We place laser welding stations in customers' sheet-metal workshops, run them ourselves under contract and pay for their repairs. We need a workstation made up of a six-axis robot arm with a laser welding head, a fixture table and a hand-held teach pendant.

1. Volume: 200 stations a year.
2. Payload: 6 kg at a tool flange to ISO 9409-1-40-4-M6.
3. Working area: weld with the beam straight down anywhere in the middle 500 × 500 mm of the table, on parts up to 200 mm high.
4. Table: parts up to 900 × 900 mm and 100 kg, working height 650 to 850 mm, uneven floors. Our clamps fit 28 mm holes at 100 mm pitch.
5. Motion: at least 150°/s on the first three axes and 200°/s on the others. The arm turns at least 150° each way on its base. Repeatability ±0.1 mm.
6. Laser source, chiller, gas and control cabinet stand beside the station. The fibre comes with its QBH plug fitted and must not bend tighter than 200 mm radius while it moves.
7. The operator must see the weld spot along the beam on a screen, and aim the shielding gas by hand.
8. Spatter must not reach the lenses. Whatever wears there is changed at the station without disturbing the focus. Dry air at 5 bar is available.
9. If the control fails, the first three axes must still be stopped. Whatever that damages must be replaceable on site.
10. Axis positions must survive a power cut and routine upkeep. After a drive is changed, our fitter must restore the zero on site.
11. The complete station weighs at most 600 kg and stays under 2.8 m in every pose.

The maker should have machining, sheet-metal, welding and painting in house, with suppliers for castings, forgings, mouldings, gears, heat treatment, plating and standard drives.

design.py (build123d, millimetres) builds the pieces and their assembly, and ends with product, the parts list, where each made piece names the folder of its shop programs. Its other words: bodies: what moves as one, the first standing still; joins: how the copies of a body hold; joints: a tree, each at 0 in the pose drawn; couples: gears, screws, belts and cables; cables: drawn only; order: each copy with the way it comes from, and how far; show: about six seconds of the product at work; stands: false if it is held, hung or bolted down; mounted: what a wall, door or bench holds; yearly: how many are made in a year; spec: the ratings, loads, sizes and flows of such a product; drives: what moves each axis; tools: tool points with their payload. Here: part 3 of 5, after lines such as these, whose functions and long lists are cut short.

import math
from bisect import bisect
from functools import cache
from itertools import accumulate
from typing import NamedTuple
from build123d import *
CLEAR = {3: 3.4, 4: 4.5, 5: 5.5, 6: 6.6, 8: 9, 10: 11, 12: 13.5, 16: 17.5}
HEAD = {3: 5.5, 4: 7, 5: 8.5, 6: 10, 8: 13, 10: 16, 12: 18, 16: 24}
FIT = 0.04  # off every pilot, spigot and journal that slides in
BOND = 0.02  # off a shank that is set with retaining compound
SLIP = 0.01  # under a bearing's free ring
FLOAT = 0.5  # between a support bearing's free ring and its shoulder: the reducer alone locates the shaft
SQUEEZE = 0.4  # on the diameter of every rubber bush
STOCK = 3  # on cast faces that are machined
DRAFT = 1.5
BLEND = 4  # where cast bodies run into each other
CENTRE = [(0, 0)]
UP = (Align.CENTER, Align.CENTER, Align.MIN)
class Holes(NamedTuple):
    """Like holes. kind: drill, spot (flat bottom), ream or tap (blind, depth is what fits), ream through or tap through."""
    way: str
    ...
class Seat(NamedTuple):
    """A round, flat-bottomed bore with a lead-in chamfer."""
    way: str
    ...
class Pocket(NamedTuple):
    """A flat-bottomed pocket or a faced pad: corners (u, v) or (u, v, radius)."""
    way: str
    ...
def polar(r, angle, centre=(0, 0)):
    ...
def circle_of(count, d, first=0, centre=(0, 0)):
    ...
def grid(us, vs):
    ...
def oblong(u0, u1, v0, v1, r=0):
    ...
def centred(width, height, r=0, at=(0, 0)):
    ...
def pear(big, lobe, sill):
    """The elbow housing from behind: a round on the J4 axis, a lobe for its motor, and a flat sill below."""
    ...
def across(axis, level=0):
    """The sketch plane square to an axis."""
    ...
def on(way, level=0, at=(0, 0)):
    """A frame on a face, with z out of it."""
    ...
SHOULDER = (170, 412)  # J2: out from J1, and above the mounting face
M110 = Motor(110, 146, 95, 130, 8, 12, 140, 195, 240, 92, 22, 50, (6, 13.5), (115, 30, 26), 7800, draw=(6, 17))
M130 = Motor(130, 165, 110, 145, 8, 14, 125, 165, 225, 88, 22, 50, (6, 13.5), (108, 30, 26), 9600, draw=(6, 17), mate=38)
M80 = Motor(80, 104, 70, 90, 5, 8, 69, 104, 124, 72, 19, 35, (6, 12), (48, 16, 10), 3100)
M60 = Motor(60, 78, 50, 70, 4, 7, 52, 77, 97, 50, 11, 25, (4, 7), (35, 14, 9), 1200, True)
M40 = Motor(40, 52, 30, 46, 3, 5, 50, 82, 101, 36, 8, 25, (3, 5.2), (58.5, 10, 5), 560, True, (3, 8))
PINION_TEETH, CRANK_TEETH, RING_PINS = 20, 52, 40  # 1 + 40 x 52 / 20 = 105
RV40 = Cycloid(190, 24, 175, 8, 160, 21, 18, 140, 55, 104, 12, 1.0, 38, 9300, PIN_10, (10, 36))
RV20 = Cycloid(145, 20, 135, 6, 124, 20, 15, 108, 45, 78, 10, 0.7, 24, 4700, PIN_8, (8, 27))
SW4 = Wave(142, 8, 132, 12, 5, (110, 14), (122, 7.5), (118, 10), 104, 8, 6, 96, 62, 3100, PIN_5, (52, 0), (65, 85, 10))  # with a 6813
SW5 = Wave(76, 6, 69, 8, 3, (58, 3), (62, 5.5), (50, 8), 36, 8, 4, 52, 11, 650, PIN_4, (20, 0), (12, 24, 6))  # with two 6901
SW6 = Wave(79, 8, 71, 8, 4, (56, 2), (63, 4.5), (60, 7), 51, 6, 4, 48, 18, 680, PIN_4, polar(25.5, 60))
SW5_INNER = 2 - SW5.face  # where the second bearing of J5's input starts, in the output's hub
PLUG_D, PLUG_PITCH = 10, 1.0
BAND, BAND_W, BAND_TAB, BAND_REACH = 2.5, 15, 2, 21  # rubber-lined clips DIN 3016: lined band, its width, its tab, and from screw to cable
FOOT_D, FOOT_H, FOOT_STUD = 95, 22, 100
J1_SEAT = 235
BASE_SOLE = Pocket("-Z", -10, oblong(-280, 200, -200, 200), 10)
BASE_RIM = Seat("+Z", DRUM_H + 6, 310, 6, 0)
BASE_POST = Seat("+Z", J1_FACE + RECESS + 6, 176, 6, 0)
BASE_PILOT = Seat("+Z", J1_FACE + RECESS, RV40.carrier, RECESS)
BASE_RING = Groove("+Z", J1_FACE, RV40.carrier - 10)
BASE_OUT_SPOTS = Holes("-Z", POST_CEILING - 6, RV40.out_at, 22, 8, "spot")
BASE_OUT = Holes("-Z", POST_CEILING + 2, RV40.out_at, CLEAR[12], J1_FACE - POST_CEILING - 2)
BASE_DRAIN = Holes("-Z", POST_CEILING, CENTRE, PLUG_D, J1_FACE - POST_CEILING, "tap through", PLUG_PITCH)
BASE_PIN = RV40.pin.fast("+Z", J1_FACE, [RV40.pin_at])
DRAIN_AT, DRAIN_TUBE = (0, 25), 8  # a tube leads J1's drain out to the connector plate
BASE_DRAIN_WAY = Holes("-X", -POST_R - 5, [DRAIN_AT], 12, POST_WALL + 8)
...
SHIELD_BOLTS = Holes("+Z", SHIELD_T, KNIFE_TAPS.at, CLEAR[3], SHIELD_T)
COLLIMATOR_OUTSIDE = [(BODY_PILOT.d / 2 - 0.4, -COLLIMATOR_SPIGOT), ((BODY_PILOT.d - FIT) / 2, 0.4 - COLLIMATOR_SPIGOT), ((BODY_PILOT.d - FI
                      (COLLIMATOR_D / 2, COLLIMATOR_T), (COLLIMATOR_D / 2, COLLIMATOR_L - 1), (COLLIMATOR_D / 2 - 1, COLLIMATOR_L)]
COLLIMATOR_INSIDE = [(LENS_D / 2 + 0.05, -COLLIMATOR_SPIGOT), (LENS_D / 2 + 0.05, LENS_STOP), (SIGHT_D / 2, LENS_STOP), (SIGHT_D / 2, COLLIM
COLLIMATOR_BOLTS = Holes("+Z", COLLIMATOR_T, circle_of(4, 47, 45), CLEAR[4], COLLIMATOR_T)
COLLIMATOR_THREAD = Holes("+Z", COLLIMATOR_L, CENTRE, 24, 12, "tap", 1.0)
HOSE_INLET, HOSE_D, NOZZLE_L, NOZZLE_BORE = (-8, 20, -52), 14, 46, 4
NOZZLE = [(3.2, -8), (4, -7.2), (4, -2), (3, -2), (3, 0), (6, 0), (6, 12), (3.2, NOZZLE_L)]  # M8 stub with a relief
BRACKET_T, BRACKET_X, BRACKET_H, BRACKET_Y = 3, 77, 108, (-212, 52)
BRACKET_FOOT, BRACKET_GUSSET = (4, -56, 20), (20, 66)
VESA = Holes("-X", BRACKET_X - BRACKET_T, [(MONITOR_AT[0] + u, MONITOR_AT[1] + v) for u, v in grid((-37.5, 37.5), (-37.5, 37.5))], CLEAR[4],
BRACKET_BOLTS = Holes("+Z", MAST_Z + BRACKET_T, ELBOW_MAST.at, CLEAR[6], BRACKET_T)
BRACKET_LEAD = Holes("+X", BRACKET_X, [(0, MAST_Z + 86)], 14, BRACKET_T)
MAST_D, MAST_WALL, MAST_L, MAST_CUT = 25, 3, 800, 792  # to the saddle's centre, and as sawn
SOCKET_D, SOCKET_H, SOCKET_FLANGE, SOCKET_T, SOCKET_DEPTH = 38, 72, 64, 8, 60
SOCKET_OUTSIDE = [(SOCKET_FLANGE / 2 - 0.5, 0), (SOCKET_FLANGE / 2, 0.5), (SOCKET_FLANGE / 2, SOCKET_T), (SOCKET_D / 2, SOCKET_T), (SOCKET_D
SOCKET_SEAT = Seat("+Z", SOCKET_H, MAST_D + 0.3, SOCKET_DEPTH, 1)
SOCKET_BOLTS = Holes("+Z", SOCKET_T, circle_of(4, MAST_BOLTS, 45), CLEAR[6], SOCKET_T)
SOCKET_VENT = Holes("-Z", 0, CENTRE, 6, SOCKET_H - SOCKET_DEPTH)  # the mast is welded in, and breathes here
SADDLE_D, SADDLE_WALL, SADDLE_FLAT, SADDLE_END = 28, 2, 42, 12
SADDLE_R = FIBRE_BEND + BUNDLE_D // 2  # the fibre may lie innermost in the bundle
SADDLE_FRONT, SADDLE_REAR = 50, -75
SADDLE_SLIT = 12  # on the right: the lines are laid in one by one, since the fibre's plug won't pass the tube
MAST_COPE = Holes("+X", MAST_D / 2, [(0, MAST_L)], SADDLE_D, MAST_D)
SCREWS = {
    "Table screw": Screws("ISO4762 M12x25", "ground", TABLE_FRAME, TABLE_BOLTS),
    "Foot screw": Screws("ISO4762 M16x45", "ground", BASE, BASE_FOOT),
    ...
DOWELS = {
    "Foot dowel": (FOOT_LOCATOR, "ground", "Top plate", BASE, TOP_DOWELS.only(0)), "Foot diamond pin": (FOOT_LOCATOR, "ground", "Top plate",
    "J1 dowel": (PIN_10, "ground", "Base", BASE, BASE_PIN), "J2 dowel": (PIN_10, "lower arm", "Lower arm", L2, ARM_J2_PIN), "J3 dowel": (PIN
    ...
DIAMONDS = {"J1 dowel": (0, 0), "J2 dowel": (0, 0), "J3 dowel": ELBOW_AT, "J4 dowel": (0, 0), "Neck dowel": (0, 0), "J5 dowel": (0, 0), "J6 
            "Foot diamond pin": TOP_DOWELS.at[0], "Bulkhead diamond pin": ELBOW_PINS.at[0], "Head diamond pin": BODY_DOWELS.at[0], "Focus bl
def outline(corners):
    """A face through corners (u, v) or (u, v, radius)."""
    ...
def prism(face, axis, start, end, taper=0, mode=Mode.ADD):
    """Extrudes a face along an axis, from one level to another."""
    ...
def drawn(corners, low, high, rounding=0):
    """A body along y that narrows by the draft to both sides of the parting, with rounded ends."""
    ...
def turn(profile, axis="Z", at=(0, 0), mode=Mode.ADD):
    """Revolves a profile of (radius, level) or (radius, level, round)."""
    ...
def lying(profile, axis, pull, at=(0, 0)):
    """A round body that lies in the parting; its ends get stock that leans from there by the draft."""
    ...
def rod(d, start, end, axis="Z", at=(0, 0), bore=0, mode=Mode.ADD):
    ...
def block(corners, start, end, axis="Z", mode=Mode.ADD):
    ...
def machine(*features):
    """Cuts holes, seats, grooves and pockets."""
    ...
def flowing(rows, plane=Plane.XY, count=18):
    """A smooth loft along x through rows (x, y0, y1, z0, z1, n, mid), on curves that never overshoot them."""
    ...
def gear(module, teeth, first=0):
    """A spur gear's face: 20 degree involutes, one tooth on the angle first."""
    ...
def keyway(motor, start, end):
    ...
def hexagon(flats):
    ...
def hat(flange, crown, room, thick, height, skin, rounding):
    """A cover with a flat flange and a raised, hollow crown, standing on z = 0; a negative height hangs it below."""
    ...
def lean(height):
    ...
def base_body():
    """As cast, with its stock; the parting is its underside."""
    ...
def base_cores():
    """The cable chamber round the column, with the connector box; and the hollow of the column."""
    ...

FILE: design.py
def make_base():
    with BuildPart() as base:
        add(base_body())
        add(base_cores(), mode=Mode.SUBTRACT)
        machine(BASE_SOLE, BASE_OUT_SPOTS, BASE_OUT, BASE_DRAIN, BASE_DOWELS)
        machine(BASE_RIM, BASE_POST, BASE_PILOT, BASE_RING, BASE_PIN, BASE_FOOT_SPOTS, BASE_FOOT, BASE_STOP_SPOT, BASE_STOP)
        machine(BASE_BACK, BASE_BACK_TAPS, BASE_DRAIN_WAY, BASE_ZERO)
    return base.part


def make_stop_pin():
    """Its seat in the base is z = 0."""
    with BuildPart() as pin:
        turn([(0, STOP_PIN[0][1]), *STOP_PIN, (0, STOP_PIN[-1][1])])
    return pin.part


def make_connector_plate():
    with BuildPart() as plate:
        block(PANEL, 0, PANEL_T)
        machine(*PANEL_WINDOWS, PANEL_BOLTS, PANEL_HAN, PANEL_STANDOFFS, PANEL_EARTH, PANEL_SOCKET, PANEL_DRAIN)
    return plate.part


def make_battery_board():
    with BuildPart() as board:
        Box(*BOARD, BOARD_T, align=UP)
        machine(BOARD_HOLES, BOARD_PEGS)
    return board.part

# ================================================================ turret
@cache
def turret_body():
    """As cast, with its stock; the parting is y = 0."""
    sole, pad, rim = DISC_Z - STOCK, J1_MOTOR + STOCK, BARREL_R - lean(BARREL_END)
    with BuildPart() as body:
        lying([(0, sole), (DISC_R, sole), (DISC_R, DISC_TOP, 6), (J1_BOSS_R, DISC_TOP + 4, 8), (J1_BOSS_R, 263, 10), (J1_PAD_R, 286, 6), (J1_PAD_R, pad), (0, pad)], "Z", "Y")
        drawn(WEB, *WEB_SIDES, 8)
        turn([(0, J2_SEAT - STOCK), (rim, J2_SEAT - STOCK), (BARREL_R, 0), (rim, BARREL_END, 3), (0, BARREL_END)], "Y", SHOULDER)
        fillet(body.edges(Select.NEW), BLEND)
        drawn(TAB, *TAB_SIDES)
        drawn(LUG, -LUG_HALF, LUG_HALF, 3)
        drawn(HOOD_PAD, -HOOD_PAD_HALF, HOOD_PAD_HALF)
        for at in J2_STOPS_AT:
            turn([(0, J2_SEAT - STOCK), (14, J2_SEAT - STOCK), (16, 0), (0, 0)], "Y", at)
        drawn(oblong(CLIP_AT[0] - 14, CLIP_AT[0] + 14, DISC_Z + 6, CLIP_Z + 6, 4), CLIP_AT[1] - 16, 2)
        lying([(0, EYE_Z - 11), (19, EYE_Z - 11), (15, EYE_Z + 2), (0, EYE_Z + 2)], "Z", "Y", TURRET_EYE.at[0])
        fillet(body.edges(Select.NEW), BLEND)
    return body.part


@cache
def turret_cores():
    """The J1 reducer's room, the J2 reducer's and motor's room, and the pocket in the web's front."""
    room, step = BARREL_R - BARREL_WALL, RV40.back
    with BuildPart() as j1:
        r, pilot, bore, (hole, web) = RV40.flange / 2 - 1, RV40.pilot / 2 - STOCK, M110.pilot / 2 - STOCK, HOLDING_WEB
        turn([(0, DISC_Z - 38), (r, DISC_Z - 35), (r, J1_SEAT - STOCK, 3), (pilot, J1_SEAT - STOCK, 3), (pilot, J1_SEAT + step, 3), (bore, J1_SEAT + step, 3),
              (bore, web, 3), (hole, web, 3), (hole, J1_MOTOR + 30), (0, J1_MOTOR + 31)])
    with BuildPart() as j2:
        pilot, bore, floor = RV40.pilot / 2 - STOCK, M130.pilot / 2 - STOCK, J2_MOTOR + STOCK
        turn([(0, J2_SEAT - 30), (pilot - 1.5, J2_SEAT - 30), (pilot, J2_SEAT + step, 3), (bore, J2_SEAT + step, 3), (bore, floor), (83, floor), (84, floor - 4), (room - 3, floor - 4, 4),
              (room - 1, BARREL_END), (room - 2, BARREL_END + 30), (0, BARREL_END + 30)], "Y", SHOULDER)
    with BuildPart() as pocket:
        block(WEB_POCKET[1], WEB_POCKET[0], 200, "X")
        fillet(pocket.edges().group_by(Axis.X)[0], 6)
    return j1.part, j2.part, pocket.part


def make_turret():
    with BuildPart() as turret:
        add(turret_body())
        add(turret_cores(), mode=Mode.SUBTRACT)
        machine(TURRET_SOLE, TURRET_RECESS, TURRET_J1_PILOT, TURRET_J1_BORE, TURRET_J1_PAD, TURRET_J1_RING, TURRET_J1_CASE, TURRET_J1_MOTOR)
        machine(TURRET_J2_FACE, TURRET_J2_PILOT, TURRET_J2_BORE, TURRET_J2_CASE, TURRET_STOP_SPOTS, TURRET_STOPS, TURRET_J2_PAD, TURRET_J2_RING, TURRET_J2_MOTOR)
        machine(TURRET_HOOD, TURRET_HOOD_TAPS, TURRET_EARTH, TURRET_TRUNKS, TURRET_CLIP_SPOT, TURRET_CLIP, TURRET_EYE_SPOT, TURRET_EYE, TURRET_FILL_SPOT, TURRET_J1_FILL, TURRET_J2_FILL)
        machine(TURRET_OUTRIGGER_PAD, TURRET_OUTRIGGER, *TURRET_ZEROS)
    return turret.part


def make_junction_hood():
    """Guards the place where the trunks' cores part into leads; there are no contacts under it. Seam sealer closes its corners and its foot."""
    (back, front, half, high), t = HOOD, HOOD_T
    toe = half + HOOD_FOOT
    with BuildPart() as hood:
        side = [(half - t, high - t, t), (half - t, 0, 2 * t), (toe, 0), (toe, t), (half, t, t), (half, high, 2 * t)]
        block(side + [(-y, *rest) for y, *rest in side[::-1]], back + 2 * t, front - 2 * t, "X")
        ends = [(back, 0.5), (back + t, 0.5), (back + t, high - t, t), (front - t, high - t, t), (front - t, 0.5), (front, 0.5), (front, high, 2 * t), (back, high, 2 * t)]
        block(ends, 2 * t - half, half - 2 * t, "Y")
        machine(HOOD_CONDUIT, HOOD_J2_LEADS, HOOD_J1_LEADS, HOOD_BOLTS, HOOD_EARTH)
    return hood.part


def make_conduit_bracket():
    (toe, right, left), x, t = CLIP_FOOT, CLIP_X, CLIP_T
    with BuildPart() as bracket:
        block([(toe, 0), (x, 0, 2 * t), (x, 2 * t), (x - t, 2 * t), (x - t, t, t), (toe, t)], right, left, "Y")
        block(CLIP_EAR, x - t, x, "X")
        machine(CLIP_HOLE, CLIP_BOLTS)
    return bracket.part


def make_outrigger():
    toe, y, t, r = OUTRIGGER_TOE, OUTRIGGER_Y, OUTRIGGER_T, OUTRIGGER_BEND
    with BuildPart() as strip:
        block([(toe, 0), (toe, t), (y + t, t, r), (y + t, OUTRIGGER_H), (y, OUTRIGGER_H), (y, 0, r + t)], *OUTRIGGER_SIDES, "X")
        fillet(strip.edges().filter_by(Axis.Z).group_by(Axis.Y)[-1] + strip.edges().filter_by(Axis.Y).group_by(Axis.Z)[-1], OUTRIGGER_CORNER)
        machine(OUTRIGGER_BOLTS, OUTRIGGER_CLIP)
    return strip.part


def pinion_profile(p):
    """The blank's outside, from the motor's end to the teeth."""
    tip, points, level = p.module * (PINION_TEETH / 2 + 1), [(p.steps[0][0] / 2 - 1, -p.start)], -p.start - 1
    for d, end in p.steps:
        points += [(d / 2, level), (d / 2, -end)]
        level = -end - 3
    return points + [(tip, level), (tip, -p.end)]


def pinion(p):
    with BuildPart() as part:
        turn([(0, -p.start), *pinion_profile(p), (2, -p.end), (0, 3.5 - p.end)])
        with BuildPart(mode=Mode.SUBTRACT):
            rod(p.steps[0][0], -p.steps[-1][1], -p.end)
            prism(gear(p.module, PINION_TEETH), "Z", -p.steps[-1][1], -p.end, mode=Mode.SUBTRACT)
        machine(Seat("+Z", -p.start, p.motor.shaft, p.motor.reach - p.start), p.run_out, *p.holes)
        keyway(p.motor, -p.start, -p.start - p.keyway)
    return part.part


def make_pinion_40():
    """Keyed on the motor's shaft and drawn home by an M6 screw from the toothed end."""
    return pinion(PINION_40)


def make_pinion_20():
    """Keyed on the motor's shaft, with a set screw on the key."""
    return pinion(PINION_20)


# ================================================================ lower arm
def beam(wall, rows=BEAM):
    return flowing([(x, wall - half, half - wall, outer + wall, inner - wall, BEAM_FULL, ARM_MID) for x, half, outer, inner in rows], Plane((0, 0, 0), (1, 0, 0), (0, 1, 0)))


def boss_profile(boss, cap):
    r, outer, inner = boss
    return [(0, outer - STOCK), (cap[0] / 2, outer - STOCK), (cap[0] / 2 + 1, outer + 1), (r - lean(ARM_MID - outer), outer + 1, 6), (r, ARM_MID), (r - lean(inner - ARM_MID), inner + STOCK), (0, inner + STOCK)]


@cache
def lower_arm_body():
    """As cast, with its stock; the parting is y = ARM_MID."""
    with BuildPart() as body:
        add(beam(0))
        for boss, cap, at in ((SHOULDER_BOSS, SHOULDER_CAP, (0, 0)), (ELBOW_BOSS, ELBOW_CAP, ELBOW_AT)):
            turn(boss_profile(boss, cap), "Y", at)
            fillet(body.edges(Select.NEW), BLEND)
        turn([(0, ARM_STOP.level + STOCK), (17, ARM_STOP.level + STOCK), (18, ARM_STOP.level - 9), (0, ARM_STOP.level - 9)], "Y", J3_STOP_AT[0])
        for holes in (*ARM_CLIPS, ARM_EARTH):
            turn([(0, holes.level - STOCK), (BOSS_D / 2 - 0.5, holes.level - STOCK), (BOSS_D / 2, holes.level + 13), (0, holes.level + 13)], "Y", holes.at[0])
        turn([(0, -MARK[0]), (MARK[1] - 2, -MARK[0] + 0.5, 4), (MARK[1], -95), (0, -95)], "X", (ARM_MID, 0))
        r, land, step = RV40.flange / 2 - 1.5, ARM_WEB_CAST, SHOULDER_BOSS[2] - ARM_SKIRT.depth + STOCK
        turn([(0, -60), (r + 0.5, -60), (r - 1, step, 3), (87, step, 2), (86, land, 3), (0, land)], "Y", mode=Mode.SUBTRACT)
        turn([(0, J3_FACE + 10), (SUMP[0] + 1, J3_FACE + 10), (SUMP[0], J3_FACE - SUMP[1], 3), (0, J3_FACE - SUMP[1])], "Y", ELBOW_AT, Mode.SUBTRACT)
    return body.part


@cache
def lower_arm_cores():
    """The beam's hollow with its two windows, and the screw room in each boss."""
    with BuildPart() as hollow:
        add(beam(ARM_WALL, BEAM[1:-1]))
        rod(2 * SHOULDER_BOSS[0] + 2, -180, -60, "Y", mode=Mode.SUBTRACT)
        rod(2 * ELBOW_BOSS[0] + 2, -180, -60, "Y", ELBOW_AT, mode=Mode.SUBTRACT)
        turn([(0, -70), (16, -70), (13, ARM_STOP.level - 41, 4), (0, ARM_STOP.level - 41)], "Y", J3_STOP_AT[0], Mode.SUBTRACT)
        for x in WINDOWS_AT:
            prism(outline(oblong(x - WINDOW[0] / 2, x + WINDOW[0] / 2, -WINDOW[1] / 2, WINDOW[1] / 2, 18)), "Y", ARM_MID, -195, DRAFT)
    rooms = []
    for (r, outer, _), mouth, floor, at in ((SHOULDER_BOSS, SHOULDER_ROOM, ARM_J2_DRAIN.level, (0, 0)), (ELBOW_BOSS, ELBOW_ROOM, ARM_J3_DRAIN.level, ELBOW_AT)):
        with BuildPart() as room:
            turn([(0, floor), (r - 9, floor, 6), (r - 9, outer + 8, 6), (mouth, outer + 8, 3), (mouth, outer - STOCK), (mouth - 1, outer - 28), (0, outer - 28)], "Y", at)
        rooms.append(room.part)
    return hollow.part, *rooms


def make_lower_arm():
    with BuildPart() as arm:
        add(lower_arm_body())
        add(lower_arm_cores(), mode=Mode.SUBTRACT)
        machine(ARM_SHOULDER_IN, ARM_SKIRT, ARM_J2_LAND, ARM_J2_PILOT, ARM_J2_SUMP, ARM_J2_RING, ARM_ELBOW_IN, ARM_J3_PILOT, ARM_J3_RING, ARM_STOP_SPOT, ARM_STOP, ARM_J2_PIN, ARM_J3_PIN)
        machine(ARM_SHOULDER_OUT, ARM_J2_SEAT, ARM_J2_OUT, ARM_J2_DRAIN, ARM_SHOULDER_CAP, ARM_ELBOW_OUT, ARM_J3_SEAT, ARM_J3_OUT, ARM_J3_DRAIN, ARM_ELBOW_CAP)
        machine(*ARM_BOSS_SPOTS, *ARM_CLIPS, ARM_EARTH, *ARM_ZEROS)
    return arm.part


def ring_holes(size, unit):
    return Holes("+Z", size[2], unit.out_at, CLEAR[unit.out_screw], size[2])


def pressure_ring(size, unit):
    with BuildPart() as part:
        rod(size[0], 0, size[2], bore=size[1])
        machine(ring_holes(size, unit))
    return part.part


def make_shoulder_ring():
    return pressure_ring(SHOULDER_RING, RV40)


def make_elbow_ring():
    return pressure_ring(ELBOW_RING, RV20)


def cap_holes(cap):
    return Holes("+Z", CAP_T, circle_of(4, cap[1], 45), CLEAR[4], CAP_T)


def round_cap(cap):
    with BuildPart() as part:
        Cylinder(cap[0] / 2, CAP_T, align=UP)
        machine(cap_holes(cap))
    return part.part


def make_shoulder_cap():
    return round_cap(SHOULDER_CAP)


def make_elbow_cap():
    return round_cap(ELBOW_CAP)


# ================================================================ elbow housing
def j3_barrel(mode=Mode.ADD, more=0):
    r = J3_BARREL_R + more
    turn([(0, J3_MOUTH - STOCK), (r - 1.5, J3_MOUTH - STOCK), (r, 0), (r - 0.5, 18, 20), (44 + more, 58), (0, 58)], "Y", mode=mode)


@cache
def elbow_body():
    """As cast, with its stock; the parting is y = 0."""
    back, front = ELBOW_BACK - STOCK, J4_SEAT + STOCK
    with BuildPart() as body:
        lying([(0, back), (130, back), (130, 62), (64, 142), (0, 142)], "X", "Y", J4_AT)
        block(BACK_OUTLINE, back - 6, front, "X", Mode.INTERSECT)
        lying([(0, 60), (J4_BARREL_R, 60), (J4_BARREL_R, front), (0, front)], "X", "Y", J4_AT)
        drawn(NECK, *NECK_SIDES, 10)
        loft([outline(oblong(*row[1:])).moved(Location(across("Y", row[0]))) for row in COWL], ruled=True)
        prism(outline(oblong(-50, 43, -90, 43, 10)), "Y", J3_MOTOR + 1, 110, -DRAFT, Mode.SUBTRACT)
        j3_barrel()
        prism(outline(oblong(-42.5, 42.5, -42.5, 42.5, 11)), "Y", 30, J3_MOTOR + STOCK, DRAFT)
        drawn(J3_LUG, -56, 10)
        drawn(oblong(MAST_AT[0] - 35, MAST_AT[0] + 35, 175, MAST_Z + STOCK + 1, 5), MAST_AT[1] - 34, MAST_AT[1] + 35)
        fillet(body.edges(Select.NEW), BLEND)
        prism(outline(oblong(-10, 34, 64, 114, 6)), "Y", 80, BOX_Y + STOCK, DRAFT)
        lying([(0, ELBOW_CLIP.level - 9), (BOSS_D / 2, ELBOW_CLIP.level - 9), (BOSS_D / 2, ELBOW_CLIP.level + 2), (0, ELBOW_CLIP.level + 2)], "Z", "Y", ELBOW_CLIP.at[0])
    return body.part


@cache
def elbow_cores():
    """The J4 drive's room, open at both ends; and the J3 reducer's room."""
    wall = ELBOW_WALL
    with BuildPart() as upper:
        block(pear(J4_BARREL_R - wall, LOBE_R - 6, 37), ELBOW_BACK + 12, 130, "X")
        turn([(0, -20), (123, -20), (123, 60), (64, 131), (0, 131)], "X", J4_AT, Mode.INTERSECT)
        block([(0, 40), (76, 11), (107, 11, 5), (129, 62, 20), (129, 125), (0, 125)], NECK_SIDES[0] + wall, NECK_SIDES[1] - wall, "Y")
        block(oblong(20, 91, 53, 115, 8), ELBOW_BACK + 13, 62, "X")
        j3_barrel(Mode.SUBTRACT, 1)
        with Locations((*MAST_AT, MAST_Z - 17)):
            Cylinder(31, 20, align=UP, mode=Mode.SUBTRACT)
        block(BACK_OPENING, ELBOW_BACK - 35, ELBOW_BACK + 14, "X")
        turn([(0, ELBOW_BACK - 36), (130, ELBOW_BACK - 32), (130, 200), (0, 200)], "X", J4_AT, Mode.INTERSECT)
        turn([(0, 110), (SW4.back[0] / 2 - STOCK, 110), (SW4.back[0] / 2 - STOCK, J4_SEAT + 32), (0, J4_SEAT + 34)], "X", J4_AT)
    with BuildPart() as lower:
        r, pilot, bore = RV20.flange / 2 - 1.5, RV20.pilot / 2 - STOCK, M80.pilot / 2 - STOCK
        turn([(0, J3_MOUTH - 30), (r - 1, J3_MOUTH - 30), (r, J3_MOUTH - STOCK), (r, J3_SEAT - STOCK, 3), (pilot, J3_SEAT - STOCK, 2), (pilot, 1), (pilot + 5, 3, 2), (pilot + 5, 20, 10),
              (bore + 4, 50), (bore + 4, J3_MOTOR - 10), (bore, J3_MOTOR - 7), (bore, J3_MOTOR + STOCK), (bore - 1, J3_MOTOR + 30), (0, J3_MOTOR + 30)], "Y")
    return upper.part, lower.part


def make_elbow_housing():
    with BuildPart() as elbow:
        add(elbow_body())
        add(elbow_cores(), mode=Mode.SUBTRACT)
        machine(ELBOW_MOUTH, ELBOW_RECESS, ELBOW_J3_PILOT, ELBOW_J3_CASE, ELBOW_J3_PAD, ELBOW_J3_BORE, ELBOW_J3_RING, ELBOW_J3_MOTOR, ELBOW_J3_FILL, ELBOW_BOX_PAD, ELBOW_BOX)
        machine(ELBOW_FRONT, ELBOW_J4_PILOT, ELBOW_J4_CASE, ELBOW_REAR, ELBOW_J4_RELIEF, ELBOW_BULKHEAD, ELBOW_PINS, ELBOW_TOP, ELBOW_MAST, ELBOW_CLIP_SPOT, ELBOW_CLIP, ELBOW_SPARES, *ELBOW_ZEROS)
    return elbow.part


def make_bulkhead():
    """Carries the J4 motor in slots, and the input shaft's rear bearing."""
    with BuildPart() as plate:
        block(BACK_OUTLINE, -BULKHEAD_T, 0)
        machine(BULKHEAD_BEARING, BULKHEAD_BORE, BULKHEAD_PILOT, *BULKHEAD_SLOT_SINKS, *BULKHEAD_SLOTS, BULKHEAD_SINKS, BULKHEAD_BOLTS, BULKHEAD_TAPS, BULKHEAD_LEAD, BULKHEAD_PINS)
    return plate.part


def make_rear_cover():
    with BuildPart() as cover:
        add(hat(BACK_OUTLINE, BACK_OPENING, COVER_ROOM, COVER_T, -COVER_H, COVER_SKIN, COVER_ROUND))
        machine(COVER_BOLTS, COVER_WRIST_LEADS, COVER_J4_LEAD, COVER_EYELET)
    return cover.part


def make_input_shaft():
    """Hollow; its flange stands on the J4 wave generator at z = 0."""
    with BuildPart() as shaft:
        turn([(SHAFT_BORE / 2, -2), *SHAFT_OUTSIDE, (SHAFT_BORE / 2, SHAFT_L)])
        machine(SHAFT_SEAL, SHAFT_BOLTS, SHAFT_FLAT)
    return shaft.part


def make_guide_tube():
    """Turns with the forearm, and keeps the wrist's leads off the input shaft. A bush in the rear cover carries its free end."""
    with BuildPart() as tube:
        rod(GUIDE_D, 0, GUIDE_L, bore=GUIDE_D - 2 * GUIDE_WALL)
        chamfer(tube.edges().filter_by(GeomType.CIRCLE), GUIDE_EDGE)
    return tube.part


def make_guide_bush():
    """Caught between the rear cover's inside, z = 0, and the guide tube's end; its flared mouth keeps the leads off the steel."""
    with BuildPart() as part:
        turn(BUSH_OUTSIDE + BUSH_INSIDE)
    return part.part


def pulley(p):
    with BuildPart() as wheel:
        turn([(p.bore / 2, p.length), *p.outside, (p.bore / 2 + 0.4, 0), (p.bore / 2, 0.4)])
        with BuildPart(mode=Mode.SUBTRACT):
            rod(2 * p.r + 2, p.rim, p.rim + TRACK)
            block(p.toothed, p.rim, p.rim + TRACK, mode=Mode.SUBTRACT)
        if p.motor:
            keyway(p.motor, 0, p.length)
        machine(p.set_screw)
    return wheel.part


def make_j4_motor_pulley():
    return pulley(J4_DRIVING)


def make_pulley_27():
    return pulley(J4_DRIVEN)


def make_pulley_20():
    return pulley(J5_DRIVING)


def make_pulley_25():
    return pulley(J5_DRIVEN)

# ================================================================ forearm and wrist
def cone_body():
    """As cast, with its stock; the parting is z = 0."""
    skin, end = [(r + STOCK - 0.5, x + 1, *more) for r, x, *more in CONE_OUTSIDE[1:-1]], CONE_SPIGOT[-1][1] + STOCK
    with BuildPart() as body:
        lying([(0, CONE_BACK - STOCK), (skin[0][0], CONE_BACK - STOCK), *skin, (skin[-1][0], end), (0, end)], "X", "Z")
    return body.part


def cone_core():
    with BuildPart() as core:
        mouth = [(0, CONE_BACK - 37), (69, CONE_BACK - 35), (70, 162, 3), (56, 163, 3), (56, J4_FACE - STOCK, 3), (44.2, J4_FACE - STOCK + 0.4)]
        turn([*mouth, *CONE_INSIDE[9:-1], (15, NECK_X + 36), (0, NECK_X + 36.5)], "X")
    return core.part


def make_forearm_cone():
    with BuildPart() as cone:
        turn(CONE_OUTSIDE + CONE_SPIGOT + CONE_INSIDE[::-1], "X")
        machine(CONE_SINKS, CONE_BOLTS, CONE_NECK, CONE_J4_PIN, CONE_NECK_PIN, CONE_ZERO)
    return cone.part


def bell(wall, rows=BELL):
    return flowing([(x, wall - y, y - wall, wall - z, z - wall, n, 0) for x, y, z, n in rows], count=14)


@cache
def fork_body():
    """As cast, with its stock; the parting is z = 0."""
    side, (hub_r, hub_face) = FORK_HALF + STOCK, FORK_HUB
    with BuildPart() as body:
        block(FORK_SIDE, -side - 2, side + 2, "Y")
        block([(side + 1.5, 0), (side, 55), (-side, 55), (-side - 1.5, 0), (-side, -55), (side, -55)], FORK_BACK - 10, 760, "X", Mode.INTERSECT)
        for end in (-55, 55):
            prism(outline(oblong(FORK_THROAT, 800, -FORK_GAP, FORK_GAP, 12)), "Z", 0, end, -DRAFT, Mode.SUBTRACT)
        for s in (-1, 1):
            lying([(0, s * hub_face), (hub_r, s * hub_face), (hub_r, s * (FORK_GAP + 3)), (0, s * (FORK_GAP + 3))], "Y", "Z", J5_AT)
        add(bell(0))
        lying([(0, NECK_X - STOCK), (NECK_R - 0.3, NECK_X - STOCK), (NECK_R - 0.3, NECK_X + 6), (0, NECK_X + 6)], "X", "Z")
    return body.part


@cache
def fork_core():
    """The neck's hollow and the J5 motor's bay, open to both sides and to the throat."""
    with BuildPart() as core:
        add(bell(6, BELL[2:]))
        bore, heads = NECK_SPIGOT / 2 - STOCK, FORK_NECK.level + STOCK
        turn([(0, NECK_X - 36), (bore, NECK_X - 35), (bore, heads, 3), (29, heads, 3), (35, 376), (0, 376)], "X")
        turn([(0, 570), (THROAT_D / 2, 570), (THROAT_D / 2, FORK_THROAT + 25), (0, FORK_THROAT + 26)], "X")
        block(oblong(-33, 33, -39, 39, 8), 478, FORK_THROAT - 7, "X")
        for rear, side in ((499, 85), (486, -85)):
            for end in (-33, 33):
                prism(outline(oblong(rear, 574, *sorted((0, side)), 4)), "Z", 0, end, DRAFT)
        block(oblong(470, 498.5, 30.5, 60, 4), -45, 45, mode=Mode.SUBTRACT)
    return core.part


def make_fork():
    with BuildPart() as fork:
        add(fork_body())
        add(fork_core(), mode=Mode.SUBTRACT)
        machine(FORK_END, FORK_PILOT, FORK_HEADS, FORK_NECK, FORK_PIN, *FORK_SIDES, *FORK_CHAMBERS, *FORK_COVER_TAPS)
        machine(FORK_BAY, FORK_PLATE_TAPS, FORK_J5_SEAT, FORK_J5_BORE, FORK_J5_CASE, FORK_AXLE_SEAT, FORK_AXLE_BORE, FORK_AXLE_TAPS, FORK_PLUGS, FORK_ZERO)
    return fork.part


def make_side_cover():
    with BuildPart() as cover:
        add(hat(FORK_SIDE, SIDE_CROWN, SIDE_ROOM, SIDE_T, SIDE_H, SIDE_SKIN, SIDE_ROUND))
        machine(SIDE_BOLTS)
    return cover.part


def make_j5_motor_plate():
    with BuildPart() as plate:
        block(MOTOR_PLATE, 0, PLATE_T)
        machine(PLATE_PILOT, PLATE_MOTOR, *PLATE_SLOTS)
    return plate.part


def make_stub_axle():
    """Its flange stands on z = 0, the journal points to -z."""
    with BuildPart() as axle:
        turn([(AXLE_BORE / 2, AXLE_OUTSIDE[0][1]), *AXLE_OUTSIDE, (AXLE_BORE / 2 + 0.5, AXLE_T), (AXLE_BORE / 2, AXLE_T - 0.5)])
        machine(AXLE_BOLTS)
    return axle.part


def make_cable_cartridge():
    """Lines the stub axle, round the coil of the J6 leads."""
    with BuildPart() as cartridge:
        turn(CARTRIDGE_OUTSIDE + CARTRIDGE_INSIDE[::-1])
    return cartridge.part


@cache
def wrist_body_cast():
    """As cast, with its stock; the parting is z = 0."""
    side, end = HUB_HALF + 2, WRIST_END + STOCK
    with BuildPart() as body:
        lying([(0, -side), (HUB_R, -side), (HUB_R, side), (0, side)], "Y", "Z")
        lying([(0, 0), (THROAT_R, 0), (THROAT_R, 44, 3), (WRIST_R, 53, 5), (WRIST_R, end), (0, end)], "X", "Z")
        fillet(body.edges(Select.NEW), 2)
    return body.part


@cache
def wrist_core():
    with BuildPart() as core:
        block(WRIST_ROOM, -28, 60, "X")
        turn([(0, 50), (23, 50), (26.5, 56, 4), (26.5, WRIST_END + 30), (0, WRIST_END + 31)], "X")
        block(LEAD_WAY, -28, 60, "X")
        side = WRIST_OPENING.d / 2 - STOCK
        turn([(0, -60), (side, -59.5), (side, WRIST_OPENING.level + WRIST_OPENING.depth - STOCK), (0, WRIST_OPENING.level + WRIST_OPENING.depth - STOCK)], "Y")
    return core.part


def make_wrist_body():
    with BuildPart() as wrist:
        add(wrist_body_cast())
        add(wrist_core(), mode=Mode.SUBTRACT)
        machine(*WRIST_SIDES, WRIST_J5_PILOT, WRIST_BEARING, WRIST_OPENING, WRIST_J5_SINKS, WRIST_J5_BOLTS, WRIST_FRONT, WRIST_PILOT, WRIST_TAPS, WRIST_PIN, WRIST_ZERO)
    return wrist.part


def make_j6_motor_plate():
    """Its z is the wrist's x."""
    with BuildPart() as plate:
        turn(J6_PLATE_OUTSIDE + J6_PLATE_INSIDE[::-1])
        machine(J6_PLATE_BOLTS, J6_PLATE_SINKS, J6_PLATE_MOTOR, J6_PLATE_ZERO)
    return plate.part


def make_tool_flange():
    with BuildPart() as flange:
        turn([(0, FLANGE_OUTSIDE[0][1]), *FLANGE_OUTSIDE, (0, 0)])
        machine(FLANGE_SEAT, FLANGE_TAPS, FLANGE_DOWEL, FLANGE_SINKS, FLANGE_BOLTS, FLANGE_RECESS, FLANGE_PIN, FLANGE_ZERO)
    return flange.part


# ================================================================ laser head
def make_head_adapter():
    with BuildPart() as adapter:
        block(ADAPTER, -ADAPTER_H, 0)
        rod(FLANGE_PILOT - FIT, 0, ADAPTER_SPIGOT)
        chamfer(adapter.edges().group_by(Axis.Z)[-1], 0.5)
        machine(ADAPTER_POCKET, ADAPTER_BOLTS, ADAPTER_DOWEL, ADAPTER_FRONT, ADAPTER_FRONT_DOWELS, ADAPTER_GAS, ADAPTER_SPARE)
    return adapter.part


def make_head_body():
    with BuildPart() as body:
        block(BODY, *BODY_Z)
        chamfer(body.edges().group_by(Axis.Z)[-1], BODY_BEVEL)
        machine(BODY_CHAMBER, BODY_LID, BODY_BEAM, BODY_PILOT, BODY_TOP, BODY_BOTTOM, BODY_PINS, BODY_SIGHT, BODY_ARM, BODY_TAPS, BODY_DOWELS)
    return body.part


def make_head_lid():
    with BuildPart() as lid:
        block(LID, 0, LID_T)
        machine(LID_BOLTS)
    return lid.part


def make_splitter_mount():
    with BuildPart() as mount:
        block(MOUNT, BEAM_X - MOUNT_HALF, BEAM_X + MOUNT_HALF, "X")
        machine(MOUNT_BEAM, MOUNT_TAPS)
    return mount.part


def make_camera_arm():
    with BuildPart() as arm:
        block(CAMERA_ARM, BEAM_X - ARM_HALF, BEAM_X + ARM_HALF, "X")
        machine(CAMERA_SIGHT, CAMERA_TAPS, CAMERA_RISER, CAMERA_THREAD)
        with Locations(MIRROR_FRAME):
            machine(MIRROR_TAPS)
    return arm.part


def make_focus_block():
    with BuildPart() as part:
        block(FOCUS, FOCUS_BOTTOM, BODY_Z[0])
        machine(FOCUS_SEAT, FOCUS_BEAM, FOCUS_BOLTS, FOCUS_PINS, FOCUS_SLOT, FOCUS_LATCH, FOCUS_AIR)
    return part.part


def make_air_knife():
    """The drawer slides on its top; the spatter shield closes plenum and slit from below."""
    with BuildPart() as knife:
        block(FOCUS, KNIFE_BOTTOM, FOCUS_BOTTOM)
        machine(KNIFE_BEAM, KNIFE_CHANNEL, KNIFE_PLENUM, KNIFE_SLIT, KNIFE_AIR, KNIFE_SINKS, KNIFE_BOLTS, KNIFE_TAPS)
    return knife.part


def make_glass_drawer():
    """Slides the cover glass in under the focusing lens."""
    with BuildPart() as drawer:
        block(DRAWER, FOCUS_BOTTOM + 0.1, FOCUS_BOTTOM + DRAWER_T - 0.1)
        block(DRAWER_LIP, FOCUS_BOTTOM + 0.1, FOCUS_BOTTOM + DRAWER_H)
        machine(DRAWER_SEAT, DRAWER_BEAM, DRAWER_BOLT)
    return drawer.part


def make_spatter_shield():
    with BuildPart() as shield:
        block(SHIELD, 0, SHIELD_T)
        machine(SHIELD_BEAM, SHIELD_BOLTS)
    return shield.part


def make_collimator():
    with BuildPart() as tube:
        turn(COLLIMATOR_OUTSIDE + COLLIMATOR_INSIDE[::-1])
        machine(COLLIMATOR_THREAD, COLLIMATOR_BOLTS)
    return tube.part


def make_gas_nozzle():
    with BuildPart() as nozzle:
        turn([(NOZZLE_BORE / 2, NOZZLE[0][1]), *NOZZLE, (NOZZLE_BORE / 2, NOZZLE_L)])
    return nozzle.part


# ================================================================ monitor bracket and mast
def make_monitor_bracket():
    (toe, right, left), (far, near), x, t = BRACKET_FOOT, BRACKET_Y, BRACKET_X, BRACKET_T
    low, top = MAST_Z + 2 * t, MAST_Z + BRACKET_H
    with BuildPart() as bracket:
        block([(far, low, 6), (near - 2 * t, low), (near - 2 * t, top), (far, top, 6)], x - t, x, "X")
        block([(toe, MAST_Z), (x, MAST_Z, 2 * t), (x, low), (x - t, low), (x - t, MAST_Z + t, t), (toe, MAST_Z + t)], right, left, "Y")
        block([(x, near - 2 * t), (x, near, 2 * t), (x - 2 * t, near), (x - 2 * t, near - t), (x - t, near - t, t), (x - t, near - 2 * t)], low, top)
        block([(x - 2 * t, low), (x - 2 * t, top), (x - BRACKET_GUSSET[0], top, 4), (x - BRACKET_GUSSET[1], low, 4)], near - t, near, "Y")
        machine(VESA, BRACKET_BOLTS, BRACKET_LEAD)
    return bracket.part


def make_mast_socket():
    with BuildPart() as socket:
        turn([(0, 0), *SOCKET_OUTSIDE, (0, SOCKET_H)])
        machine(SOCKET_SEAT, SOCKET_BOLTS, SOCKET_VENT)
    return socket.part


def make_mast():
    with BuildPart() as mast:
        rod(MAST_D, 0, MAST_CUT, bore=MAST_D - 2 * MAST_WALL)
        machine(MAST_COPE)
    return mast.part


def saddle_path(angle):
    """The centre line of one leg from the crown to its mouth, in x and z."""
    way = math.copysign(1, angle)
    centre = (way * SADDLE_FLAT / 2, -SADDLE_R)
    end = polar(SADDLE_R, 90 - angle, centre)
    return [(centre[0], 0), polar(SADDLE_R, 90 - angle / 2, centre), end, polar(way * SADDLE_END, -angle, end)]


def saddle_slit():
    """A band along the centre line that runs out past both ends."""
    def edge(angle, out):
        way, r = math.copysign(1, angle), SADDLE_R + out
        end = polar(way * SADDLE_SLIT, -angle, saddle_path(angle)[-1])
        return [(way * SADDLE_FLAT / 2 + r * math.tan(math.radians(angle / 2)), out, r), polar(out, 90 - angle, end)]

    front, rear = (edge(angle, SADDLE_SLIT / 2) + edge(angle, -SADDLE_SLIT / 2)[::-1] for angle in (SADDLE_FRONT, SADDLE_REAR))
    return Pocket("-Y", -SADDLE_D / 2, front + rear[::-1], 2 * SADDLE_WALL + 1)


def make_saddle():
    """A bent tube that leads the process bundle over the mast, no tighter than its fibre may bend."""
    front, rear = saddle_path(SADDLE_FRONT), saddle_path(SADDLE_REAR)
    with BuildPart() as saddle:
        with BuildLine(Plane.XZ) as path:
            Line(rear[3], rear[2])
            ThreePointArc(*rear[2::-1])
            Line(rear[0], front[0])
            ThreePointArc(*front[:3])
            Line(front[2], front[3])
        with BuildSketch(Plane(path.wire() @ 0, z_dir=path.wire() % 0)):
            Circle(SADDLE_D / 2)
            Circle(SADDLE_D / 2 - SADDLE_WALL, mode=Mode.SUBTRACT)
        sweep(path=path.wire())
        machine(saddle_slit())
    return saddle.part


# ================================================================ bought: standard parts
@cache
def screw(size):
    standard, thread = size.split()
    d, length = map(int, thread[1:].split("x"))
    tip = [(0, -length), (d / 2 - min(0.12 * d, 0.6), -length), (d / 2, min(0.12 * d, 0.6) - length), (d / 2, 0)]
    with BuildPart() as part:
        if standard == "ISO4762":
            top, key = d, {3: 2.5, 4: 3, 5: 4, 6: 5, 8: 6, 10: 8, 12: 10, 16: 14}[d]
            turn(tip + [(HEAD[d] / 2, 0), (HEAD[d] / 2, 0.9 * d), (HEAD[d] / 2 - 0.1 * d, d), (0, d)])
        elif standard == "ISO7380":
            top, key = 0.55 * d, {3: 2, 4: 2.5, 5: 3}[d]
            turn(tip + [(0.95 * d, 0), (0.95 * d, 0.08 * d), (0.75 * d, 0.36 * d), (0.42 * d, top), (0, top)])
        elif standard == "ISO7045":
            top, key = 0.8 * d, 0.6 * d
            turn(tip + [(0.93 * d, 0), (0.93 * d, top, 0.4 * d), (0, top)])
        else:
            top, key = 0, d / 2
            turn(tip + [(0, 0)])
        block(hexagon(key), top, top - (0.39 if standard == "ISO7380" else 0.5) * d, mode=Mode.SUBTRACT)
    return part.part


def screwed(name):
    return [place * screw(SCREWS[name].size) for place in SCREWS[name].places()]


@cache
def dowel(d, length):
    with BuildPart() as pin:
        turn([(0, 0), (0.4 * d, 0), (d / 2, 0.1 * d), (d / 2, length - 0.1 * d), (0.4 * d, length), (0, length)])
    return pin.part


@cache
def diamond_pin(pin):
    """A round shank, a grinding relief, and a head that is cut back to two lands, toward +y and -y."""
    r, shank, head, root, land = pin.d / 2, (pin.d - BOND) / 2, (pin.d - SLIP) / 2, pin.length - pin.out, pin.d / 6
    with BuildPart() as part:
        turn([(0, root), (0.8 * r, root), (0.8 * r, root + 0.2 * r), (head, root + 0.2 * r), (head, pin.length - 0.2 * r), (0.8 * r, pin.length), (0, pin.length)])
        block([(land, r), (0.7 * r, 0), (land, -r), (-land, -r), (-0.7 * r, 0), (-land, r)], root, pin.length, mode=Mode.INTERSECT)
        turn([(0, 0), (0.8 * r, 0), (shank, 0.2 * r), (shank, root), (0, root)])
    return part.part


def pinned(name):
    pin, _, _, frame, holes = DOWELS[name]
    places = holes.frames(pin.out - pin.length)
    if name not in DIAMONDS:
        return [frame * place * dowel(pin.d, pin.length) for place in places]
    centre = (places[0].inverse() * on(holes.way, holes.level, DIAMONDS[name])).position
    return [frame * places[0] * Rot(0, 0, math.degrees(math.atan2(centre.Y, centre.X))) * diamond_pin(pin)]


@cache
def o_ring(bore):
    with BuildPart() as ring:
        Torus(bore / 2 + 1, 1)
    return ring.part


def ring(d, bore, height):
    with BuildPart() as part:
        rod(d, 0, height, bore=bore)
    return part.part


def bearing_inner(size):
    return ring(size[0] + 0.32 * (size[1] - size[0]), size[0], size[2])


def bearing_outer(size):
    return ring(size[1], size[0] + 0.32 * (size[1] - size[0]) + 0.1, size[2])


def hex_nut(d, flats, height):
    r, corner, bevel = flats / 2, 0.585 * flats, flats / 15
    with BuildPart() as nut:
        block(hexagon(flats), 0, height)
        turn([(d / 2, 0), (r, 0), (corner, bevel), (corner, height - bevel), (r, height), (d / 2, height)], mode=Mode.INTERSECT)
    return nut.part


def make_levelling_foot():
    with BuildPart() as foot:
        turn([(0, 0), (FOOT_D / 2, 0), (FOOT_D / 2, 7, 4), (26, FOOT_H - 2, 25), (11, FOOT_H), (8, FOOT_H), (8, FOOT_STUD), (0, FOOT_STUD)])
        block(hexagon(19), FOOT_H - 1, FOOT_H + 9)
    return foot.part


def make_grease_plug():
    with BuildPart() as plug:
        rod(PLUG_D, -8, 0)
        block(hexagon(5), 0, -4, mode=Mode.SUBTRACT)
    return plug.part


def make_drain_fitting():
    with BuildPart() as fitting:
        block(hexagon(14), 0, 8)
        turn([(3, -9), (PLUG_D / 2, -9), (PLUG_D / 2, 0), (6.9, 0), (6.9, 20), (DRAIN_TUBE / 2, 20), (DRAIN_TUBE / 2, 9), (3, 9)])
        turn([(0, -9), (3, -9), (3, 9), (0, 9)], mode=Mode.SUBTRACT)
    return fitting.part

def make_drain_port():
    """Its head stands on the panel's outside, z = 0, and takes a screw plug."""
    with BuildPart() as port:
        block(hexagon(17), 0, PORT_HEAD)
        rod(PANEL_DRAIN.d, -PORT_L, 0)
        turn([(0, PORT_HEAD), (PLUG_D / 2, PORT_HEAD), (PLUG_D / 2, -6), (3, -6), (3, -9), (DRAIN_TUBE / 2, -9), (DRAIN_TUBE / 2, -PORT_L), (0, -PORT_L)], mode=Mode.SUBTRACT)
    return port.part


def make_wrist_cable_clamp():
    """Grips the wrist's four leads in the cone's neck, so that they twist between there and the junction box."""
    with BuildPart() as clamp:
        add(bush(2 * CONE_INSIDE[-1][0], 4, 12))
        rod(8, -12, 2.5)
        for d, *at in WRIST_LEADS:
            rod(d, -12, 3, at=at, mode=Mode.SUBTRACT)
    return clamp.part


def make_throat_cap():
    """Closes the neck screws' way in the fork's throat, whose face is z = 0."""
    r = (THROAT_D + SQUEEZE) / 2
    with BuildPart() as cap:
        turn([(0, -1), (r - 3, -1), (r - 3, -6), (r - 0.6, -6), (r, -5), (r, 0), (r + 1, 0), (r + 1, 2, 1), (0, 2)])
    return cap.part


def band_clip(d):
    """Its screw is the z axis and its seat z = 0; the cable runs along x."""
    middle = (BAND_REACH, d / 2 + BAND)
    with BuildPart() as clip:
        block([(-BAND_W / 2, -BAND_W / 2, 5), (BAND_W / 2, -BAND_W / 2, 5), (BAND_W / 2, BAND_REACH), (-BAND_W / 2, BAND_REACH)], 0, BAND_TAB)
        rod(d + 2 * BAND - 0.2, -BAND_W / 2, BAND_W / 2, "X", middle)
        rod(d, -BAND_W, BAND_W, "X", middle, mode=Mode.SUBTRACT)
        machine(Holes("+Z", BAND_TAB, CENTRE, CLEAR[6], BAND_TAB))
    return clip.part


def make_bundle_eyelet():
    """On the rear cover, which lies toward +z. Its gate is shut, between a hinge and a latch."""
    foot, middle, knuckle = -COVER_H - EYELET_T, -COVER_H - EYELET_OUT, EYELET_BORE / 2 + 4
    with BuildPart() as eyelet:
        block(centred(54, 14, 4, EYELET_AT), foot, -COVER_H)
        block(centred(14, 4, 0, EYELET_AT), foot - 2, foot)
        with Locations(Pos(*EYELET_AT, middle) * Rot(90, 0, 0)):
            Torus(EYELET_BORE / 2 + 2.5, 2.5)
            with PolarLocations(knuckle, 2, -90 - EYELET_GATE / 2, 2 * EYELET_GATE):
                Cylinder(3.5, 6)
                Box(5, 0.3, 6, align=(Align.MAX, Align.CENTER, Align.CENTER), mode=Mode.SUBTRACT)
        machine(Holes("+Z", -COVER_H, COVER_EYELET.at, CLEAR[4], EYELET_T))
    return eyelet.part


def make_eye_bolt():
    with BuildPart() as eye:
        turn([(0, -17), (5, -17), (5, 0), (12.5, 0), (12.5, 4), (7, 10), (0, 10)])
        with Locations(Pos(0, 0, 27) * Rot(90, 0, 0)):
            Torus(17.5, 5)
    return eye.part


@cache
def grommet(hole, sheet, bore):
    """Sits in a sheet whose outside is z = 0."""
    with BuildPart() as part:
        r, lip = hole / 2, hole / 2 + 1.2
        turn([(bore / 2, -sheet - 2), (r, -sheet - 2), (lip, -sheet), (r, -sheet), (r, 0), (lip + 1, 0), (lip + 1, 2.5, 1.5), (bore / 2, 2.5)])
    return part.part


@cache
def bush(hole, bore, length):
    """Stands in a bore whose mouth is z = 0."""
    with BuildPart() as part:
        r = (hole + SQUEEZE) / 2
        turn([(bore / 2, -length), (r - 0.6, -length), (r, 1 - length), (r, 0), (hole / 2 + 2, 0), (hole / 2 + 2, 2.5, 1), (bore / 2, 2.5, 1)])
    return part.part


def make_belt(driving, driven, centres):
    """Round the driving pulley at the origin, and the driven one toward x = centres."""
    small, large = driving.r + 0.02, driven.r + 0.02
    touch = 90 + math.degrees(math.asin((large - small) / centres))
    with BuildPart() as belt:
        for more, mode in ((BELT_T, Mode.ADD), (0, Mode.SUBTRACT)):
            near, far = [polar(small + more, a) for a in (touch, 180, -touch)], [polar(large + more, a, (centres, 0)) for a in (-touch, 0, touch)]
            with BuildSketch(Plane.XY.offset((PULLEY_RIM + TRACK - BELT_W) / 2)):
                with BuildLine():
                    ThreePointArc(*near)
                    Line(near[-1], far[0])
                    ThreePointArc(*far)
                    Line(far[-1], near[0])
                make_face()
            extrude(amount=BELT_W, mode=mode)
    return belt.part


# ================================================================ bought: servo motors
def motor_frame(m, start, end, relief=True):
    block(centred(m.frame, m.frame), start, end)
    rod(2 * m.frame, start, end, bore=m.corner, mode=Mode.SUBTRACT)
    if relief:
        for at in m.holes.at:
            block(centred(30, 30, HEAD[m.screw] / 2 + 1.5, [c + math.copysign(13.5 - HEAD[m.screw] / 2, c) for c in at]), start, end, mode=Mode.SUBTRACT)


def round_plug(d, seat, length, along):
    """A lead's plug on its socket: coupling nut, shell and gland."""
    turn([(0, seat), (d / 2, seat), (d / 2, seat + 0.35 * length), (0.42 * d, seat + 0.35 * length), (0.42 * d, seat + 0.75 * length), (0.28 * d, seat + length), (0, seat + length)], "Y", (0, along))


def motor_stator(m):
    with BuildPart() as stator:
        motor_frame(m, m.flange, m.stator)
        motor_frame(m, 0, m.flange, False)
        rod(m.pilot - FIT, -min(m.frame / 22, 5), 0)
        if m.plug[0] < m.stator:
            block(centred(m.plug[1], m.plug[1], m.plug[1] / 3, (0, m.plug[0])), m.frame / 2 - 1, m.frame / 2 + m.plug[2], "Y")
        if m.mate:
            round_plug(m.plug[1] - 2, m.frame / 2 + m.plug[2], m.mate, m.plug[0])
        rod(m.shaft + 4.1, -6, m.stator, mode=Mode.SUBTRACT)
        rod(m.frame / 2 + 1, m.flange + 4, m.stator - 4, mode=Mode.SUBTRACT)
        machine(m.holes)
    return stator.part


def motor_rotor(m):
    with BuildPart() as rotor:
        r, journal, drum = m.shaft / 2, m.shaft / 2 + 2, m.frame / 4
        turn([(0, -m.reach), (r - 0.5, -m.reach), (r - FIT / 4, 0.5 - m.reach), (r - FIT / 4, -1), (journal, -1), (journal, m.flange + 4.1), (drum, m.flange + 4.1),
              (drum, m.stator - 4.1), (journal, m.stator - 4.1), (journal, m.brake + 6), (0, m.brake + 6)])
        top, bottom = (-11, -35) if m.reach > 40 else (-9, -25) if m.reach > 30 else (2 - m.reach + 9, 1 - m.reach)
        block(oblong(0, m.key[1], (FIT - m.key[0]) / 2, (m.key[0] - FIT) / 2), bottom, top)
        if m.draw:
            machine(m.draw_tap)
    return rotor.part


def motor_brake(m):
    with BuildPart() as brake:
        motor_frame(m, m.stator, m.brake)
        if m.plug[0] > m.stator:
            block(centred(m.plug[1], m.plug[1], 2, (0, m.plug[0])), m.frame / 2 - 1, m.frame / 2 + m.plug[2], "Y")
        rod(m.shaft + 4.2, m.stator, m.brake, mode=Mode.SUBTRACT)
    return brake.part


def motor_encoder(m):
    with BuildPart() as encoder:
        turn([(m.shaft / 2 + 2.2, m.brake), (m.cap / 2, m.brake), (m.cap / 2, m.length, m.cap / 12), (0, m.length), (0, m.brake + 7), (m.shaft / 2 + 2.2, m.brake + 7)])
        block(centred(m.plug[1] * 0.8, m.plug[1] * 0.8, m.plug[1] / 3, (0, m.signal_at[2])), m.cap / 2 - 4, m.signal_at[1], "Y")
        if m.mate:
            round_plug(m.plug[1] * 0.8 - 2, m.signal_at[1], m.mate, m.signal_at[2])
    return encoder.part


# ================================================================ bought: reducers
def rv_races(c):
    """The two main bearings: inner and outer radius, and the level where each starts."""
    return c.carrier / 2 - 8, c.carrier / 2 + 3, (6 - c.thick - c.nose, c.back - 15)


def rv_case(c):
    (inner, outer, (low, high)), r, nose = rv_races(c), (c.pilot - FIT) / 2, -c.thick - c.nose
    discs = c.cranks[0][0] + crank_profile(c, 0.2)[3][0]
    with BuildPart() as case:
        turn([(outer + 3, nose), (r, nose), (r, -c.thick), (c.flange / 2, -c.thick), (c.flange / 2, 0), (r, 0), (r, 8), (r - 1.5, 8), (r - 1.5, 10.7), (r, 10.7), (r, c.back - 1), (r - 1, c.back),
              (outer, c.back), (outer, high), (discs, high), (discs, low + 10), (outer, low + 10), (outer, nose + 5), (outer + 3, nose + 5)])
        machine(Holes("+Z", 0, c.case_at, CLEAR[c.screw], c.thick))
    return case.part


def rv_taps(c):
    return Holes("-Z", -c.face, c.out_at, c.out_screw, 2 * c.out_screw)


def crank_profile(c, play=0):
    r = 8 * c.module + play
    return [(0, 10 - c.face), (r, 10 - c.face), (r, 2 - c.thick - play), (1.35 * r, 2 - c.thick - play), (1.35 * r, 2 + play), (r, 2 + play), (r, c.back - 2 + play), (0, c.back - 2 + play)]


def rv_carrier(c):
    (inner, _, (low, high)), r, waist = rv_races(c), (c.carrier - FIT) / 2, c.cranks[0][0] + 9 * c.module
    with BuildPart() as carrier:
        turn([(c.hollow / 2, -c.face), (r - 0.5, -c.face), (r, 0.5 - c.face), (r, low - 0.05), (inner - 0.05, low - 0.05), (inner - 0.05, low + 9.8), (waist, low + 9.8),
              (waist, high + 0.2), (inner - 0.05, high + 0.2), (inner - 0.05, high + 10.05), (r, high + 10.05), (r, c.back), (c.hollow / 2, c.back)])
        for at in c.cranks:
            rod(c.module * (CRANK_TEETH + 2) + 1.2, -c.face, 11 - c.face, at=at, mode=Mode.SUBTRACT)
            turn(crank_profile(c, 0.05), at=at, mode=Mode.SUBTRACT)
        machine(rv_taps(c), c.pin.free("-Z", -c.face, [c.pin_at]))
    return carrier.part


def rv_crank(c):
    with BuildPart() as crank:
        prism(gear(c.module, CRANK_TEETH, 180 / CRANK_TEETH), "Z", 2 - c.face, 10 - c.face)
        turn(crank_profile(c))
    return crank.part


def rv_bearing(c):
    return ring(2 * rv_races(c)[1], 2 * rv_races(c)[0], 10)


def lip_seal(d, bore, height):
    with BuildPart() as seal:
        turn([(bore / 2, 0), (d / 2, 0), (d / 2, height), (d / 2 - 1, height), (d / 2 - 1, 1), (bore / 2 + 1, 1), (bore / 2, 0.7 * height)])
    return seal.part


def roller_profile(w, play=0):
    half = min(w.race / 22, 3.5) + play
    return [(w.race / 2 - half, -w.thick), (w.race / 2, -w.thick - half), (w.race / 2 + half, -w.thick), (w.race / 2, half - w.thick)]


def wave_case(w):
    nose, r, back = -w.thick - w.nose[1], w.race / 2, (w.back[0] - FIT) / 2
    with BuildPart() as case:
        turn([(r + 3, nose), ((w.nose[0] - FIT) / 2, nose), ((w.nose[0] - FIT) / 2, -w.thick), (w.flange / 2, -w.thick), (w.flange / 2, 0), (back, 0), (back, w.back[1]),
              (w.hub / 2 + 0.05, w.back[1]), (w.hub / 2 + 0.05, w.back[1] - 1), (r, w.back[1] - 1), (r, nose + 2), (r + 3, nose + 2)])
        turn(roller_profile(w), mode=Mode.SUBTRACT)
        if w.balls:
            _, outside, width = w.balls
            rod(outside + 4, w.balls_at - 1, w.back[1])
            rod(outside - 3, w.balls_at - 1, w.back[1], mode=Mode.SUBTRACT)
            rod(outside + 0.1, w.balls_at - 0.05, w.balls_at + width + 0.05, mode=Mode.SUBTRACT)
        machine(Holes("+Z", 0, w.case_at, CLEAR[w.screw], w.thick))
    return case.part


def wave_rollers(w):
    with BuildPart() as rollers:
        turn(roller_profile(w))
    return rollers.part


def wave_taps(w):
    return Holes("-Z", -w.face, w.out_at, w.out_screw, w.out[1])


def wave_flexspline(w):
    r, plate, floor = w.race / 2 - 0.05, w.out[1] - w.face, 4 - w.thick
    with BuildPart() as flex:
        turn([(0, -w.face), (w.out[0] / 2 - 0.5, -w.face), ((w.out[0] - FIT) / 2, 0.5 - w.face), ((w.out[0] - FIT) / 2, plate), (r, plate), (r, w.back[1] - 1.1), (r - 0.8, w.back[1] - 1.1), (r - 0.8, floor), (0, floor)])
        turn(roller_profile(w, 0.07), mode=Mode.SUBTRACT)
        machine(wave_taps(w), w.pin.free("-Z", -w.face, [w.pin_at]))
        if w is SW4:
            rod(GUIDE_D + 0.06, -w.face, floor, mode=Mode.SUBTRACT)
        if w is SW5:
            rod(w.balls[1] + 12, w.balls_at - 4.5, floor, mode=Mode.SUBTRACT)
            rod(w.balls[1] + 0.1, SW5_INNER - FLOAT, floor, mode=Mode.SUBTRACT)
        if w is SW6:
            rod(FLANGE_SPIGOT, -w.face, floor, mode=Mode.SUBTRACT)
    return flex.part


def wave_bearing(w):
    bore, outside, width = w.balls
    return ring(outside, bore, width)


WAVE_SHAFT_TAPS = Holes("+Z", SW4.back[1], SHAFT_BOLTS.at, 4, 10)


def wave_generator(w):
    with BuildPart() as wave:
        rod(w.race - 1.9, 4.05 - w.thick, w.back[1] - 1.05)
        if w.balls:
            bore, outside, width = w.balls
            if w is SW5:
                rod(outside + 11, w.balls_at - 4, 0)
            rod(outside + 5, w.balls_at - 1.5, w.back[1], mode=Mode.SUBTRACT)
            rod(bore + 3, w.balls_at - 1.5, w.back[1])
            rod(bore + 3, w.balls_at, w.balls_at + width, bore=bore, mode=Mode.SUBTRACT)
        if w is SW4:
            rod(SHAFT_BORE, -w.thick, w.back[1], mode=Mode.SUBTRACT)
            machine(Seat("+Z", w.back[1], SHAFT_SPIGOT, 2.5), WAVE_SHAFT_TAPS)
        elif w is SW5:
            end = J5_MOTOR + M60.reach - J5_SEAT - w.thick
            rod(bore, SW5_INNER, 0)
            rod(bore + 3, SW5_INNER + width, w.balls_at)
            rod(w.hub - FIT / 2, 0, end)
            block(oblong(0, M60.key[1], (FIT - M60.key[0]) / 2, (M60.key[0] - FIT) / 2), end - 11, end - 1)
        else:
            end = J6_SEAT - J6_MOTOR - M40.reach
            rod(w.hub, end - J6_HUB_END.depth, w.back[1])
            machine(Seat("+Z", w.back[1], M40.shaft, w.back[1] - end), J6_HUB_END._replace(level=end - J6_HUB_END.depth))
            keyway(M40, end, w.back[1])
    return wave.part


# ================================================================ bought: electrics, optics and fittings
def make_heavy_connector():
    """Bulkhead housing with its insert and two levers; the panel's outside is z = 0."""
    with BuildPart() as housing:
        block(centred(44, 113, 4), -4, 0)
        block(centred(40, 92, 5), -28, -4)
        block(centred(HAN_CUT[0] - 2, HAN_CUT[1] - 4, 3), 0, HAN_INSERT)
        for v in (-32, 32):
            block(centred(46, 7, 2, (0, v)), -24, -8)
        block(centred(34, 80, 3), -28, -14, mode=Mode.SUBTRACT)
        machine(Holes("+Z", 0, grid(*([-s / 2, s / 2] for s in HAN_SCREWS)), CLEAR[4], 4))
    return housing.part


def make_pendant_socket():
    with BuildPart() as socket:
        turn([(0, -12), (PENDANT_SOCKET_D / 2, -12), (PENDANT_SOCKET_D / 2, 0), (15, 0), (15, 4), (12, 4), (12, 26), (7, 38), (0, 38)])
    return socket.part
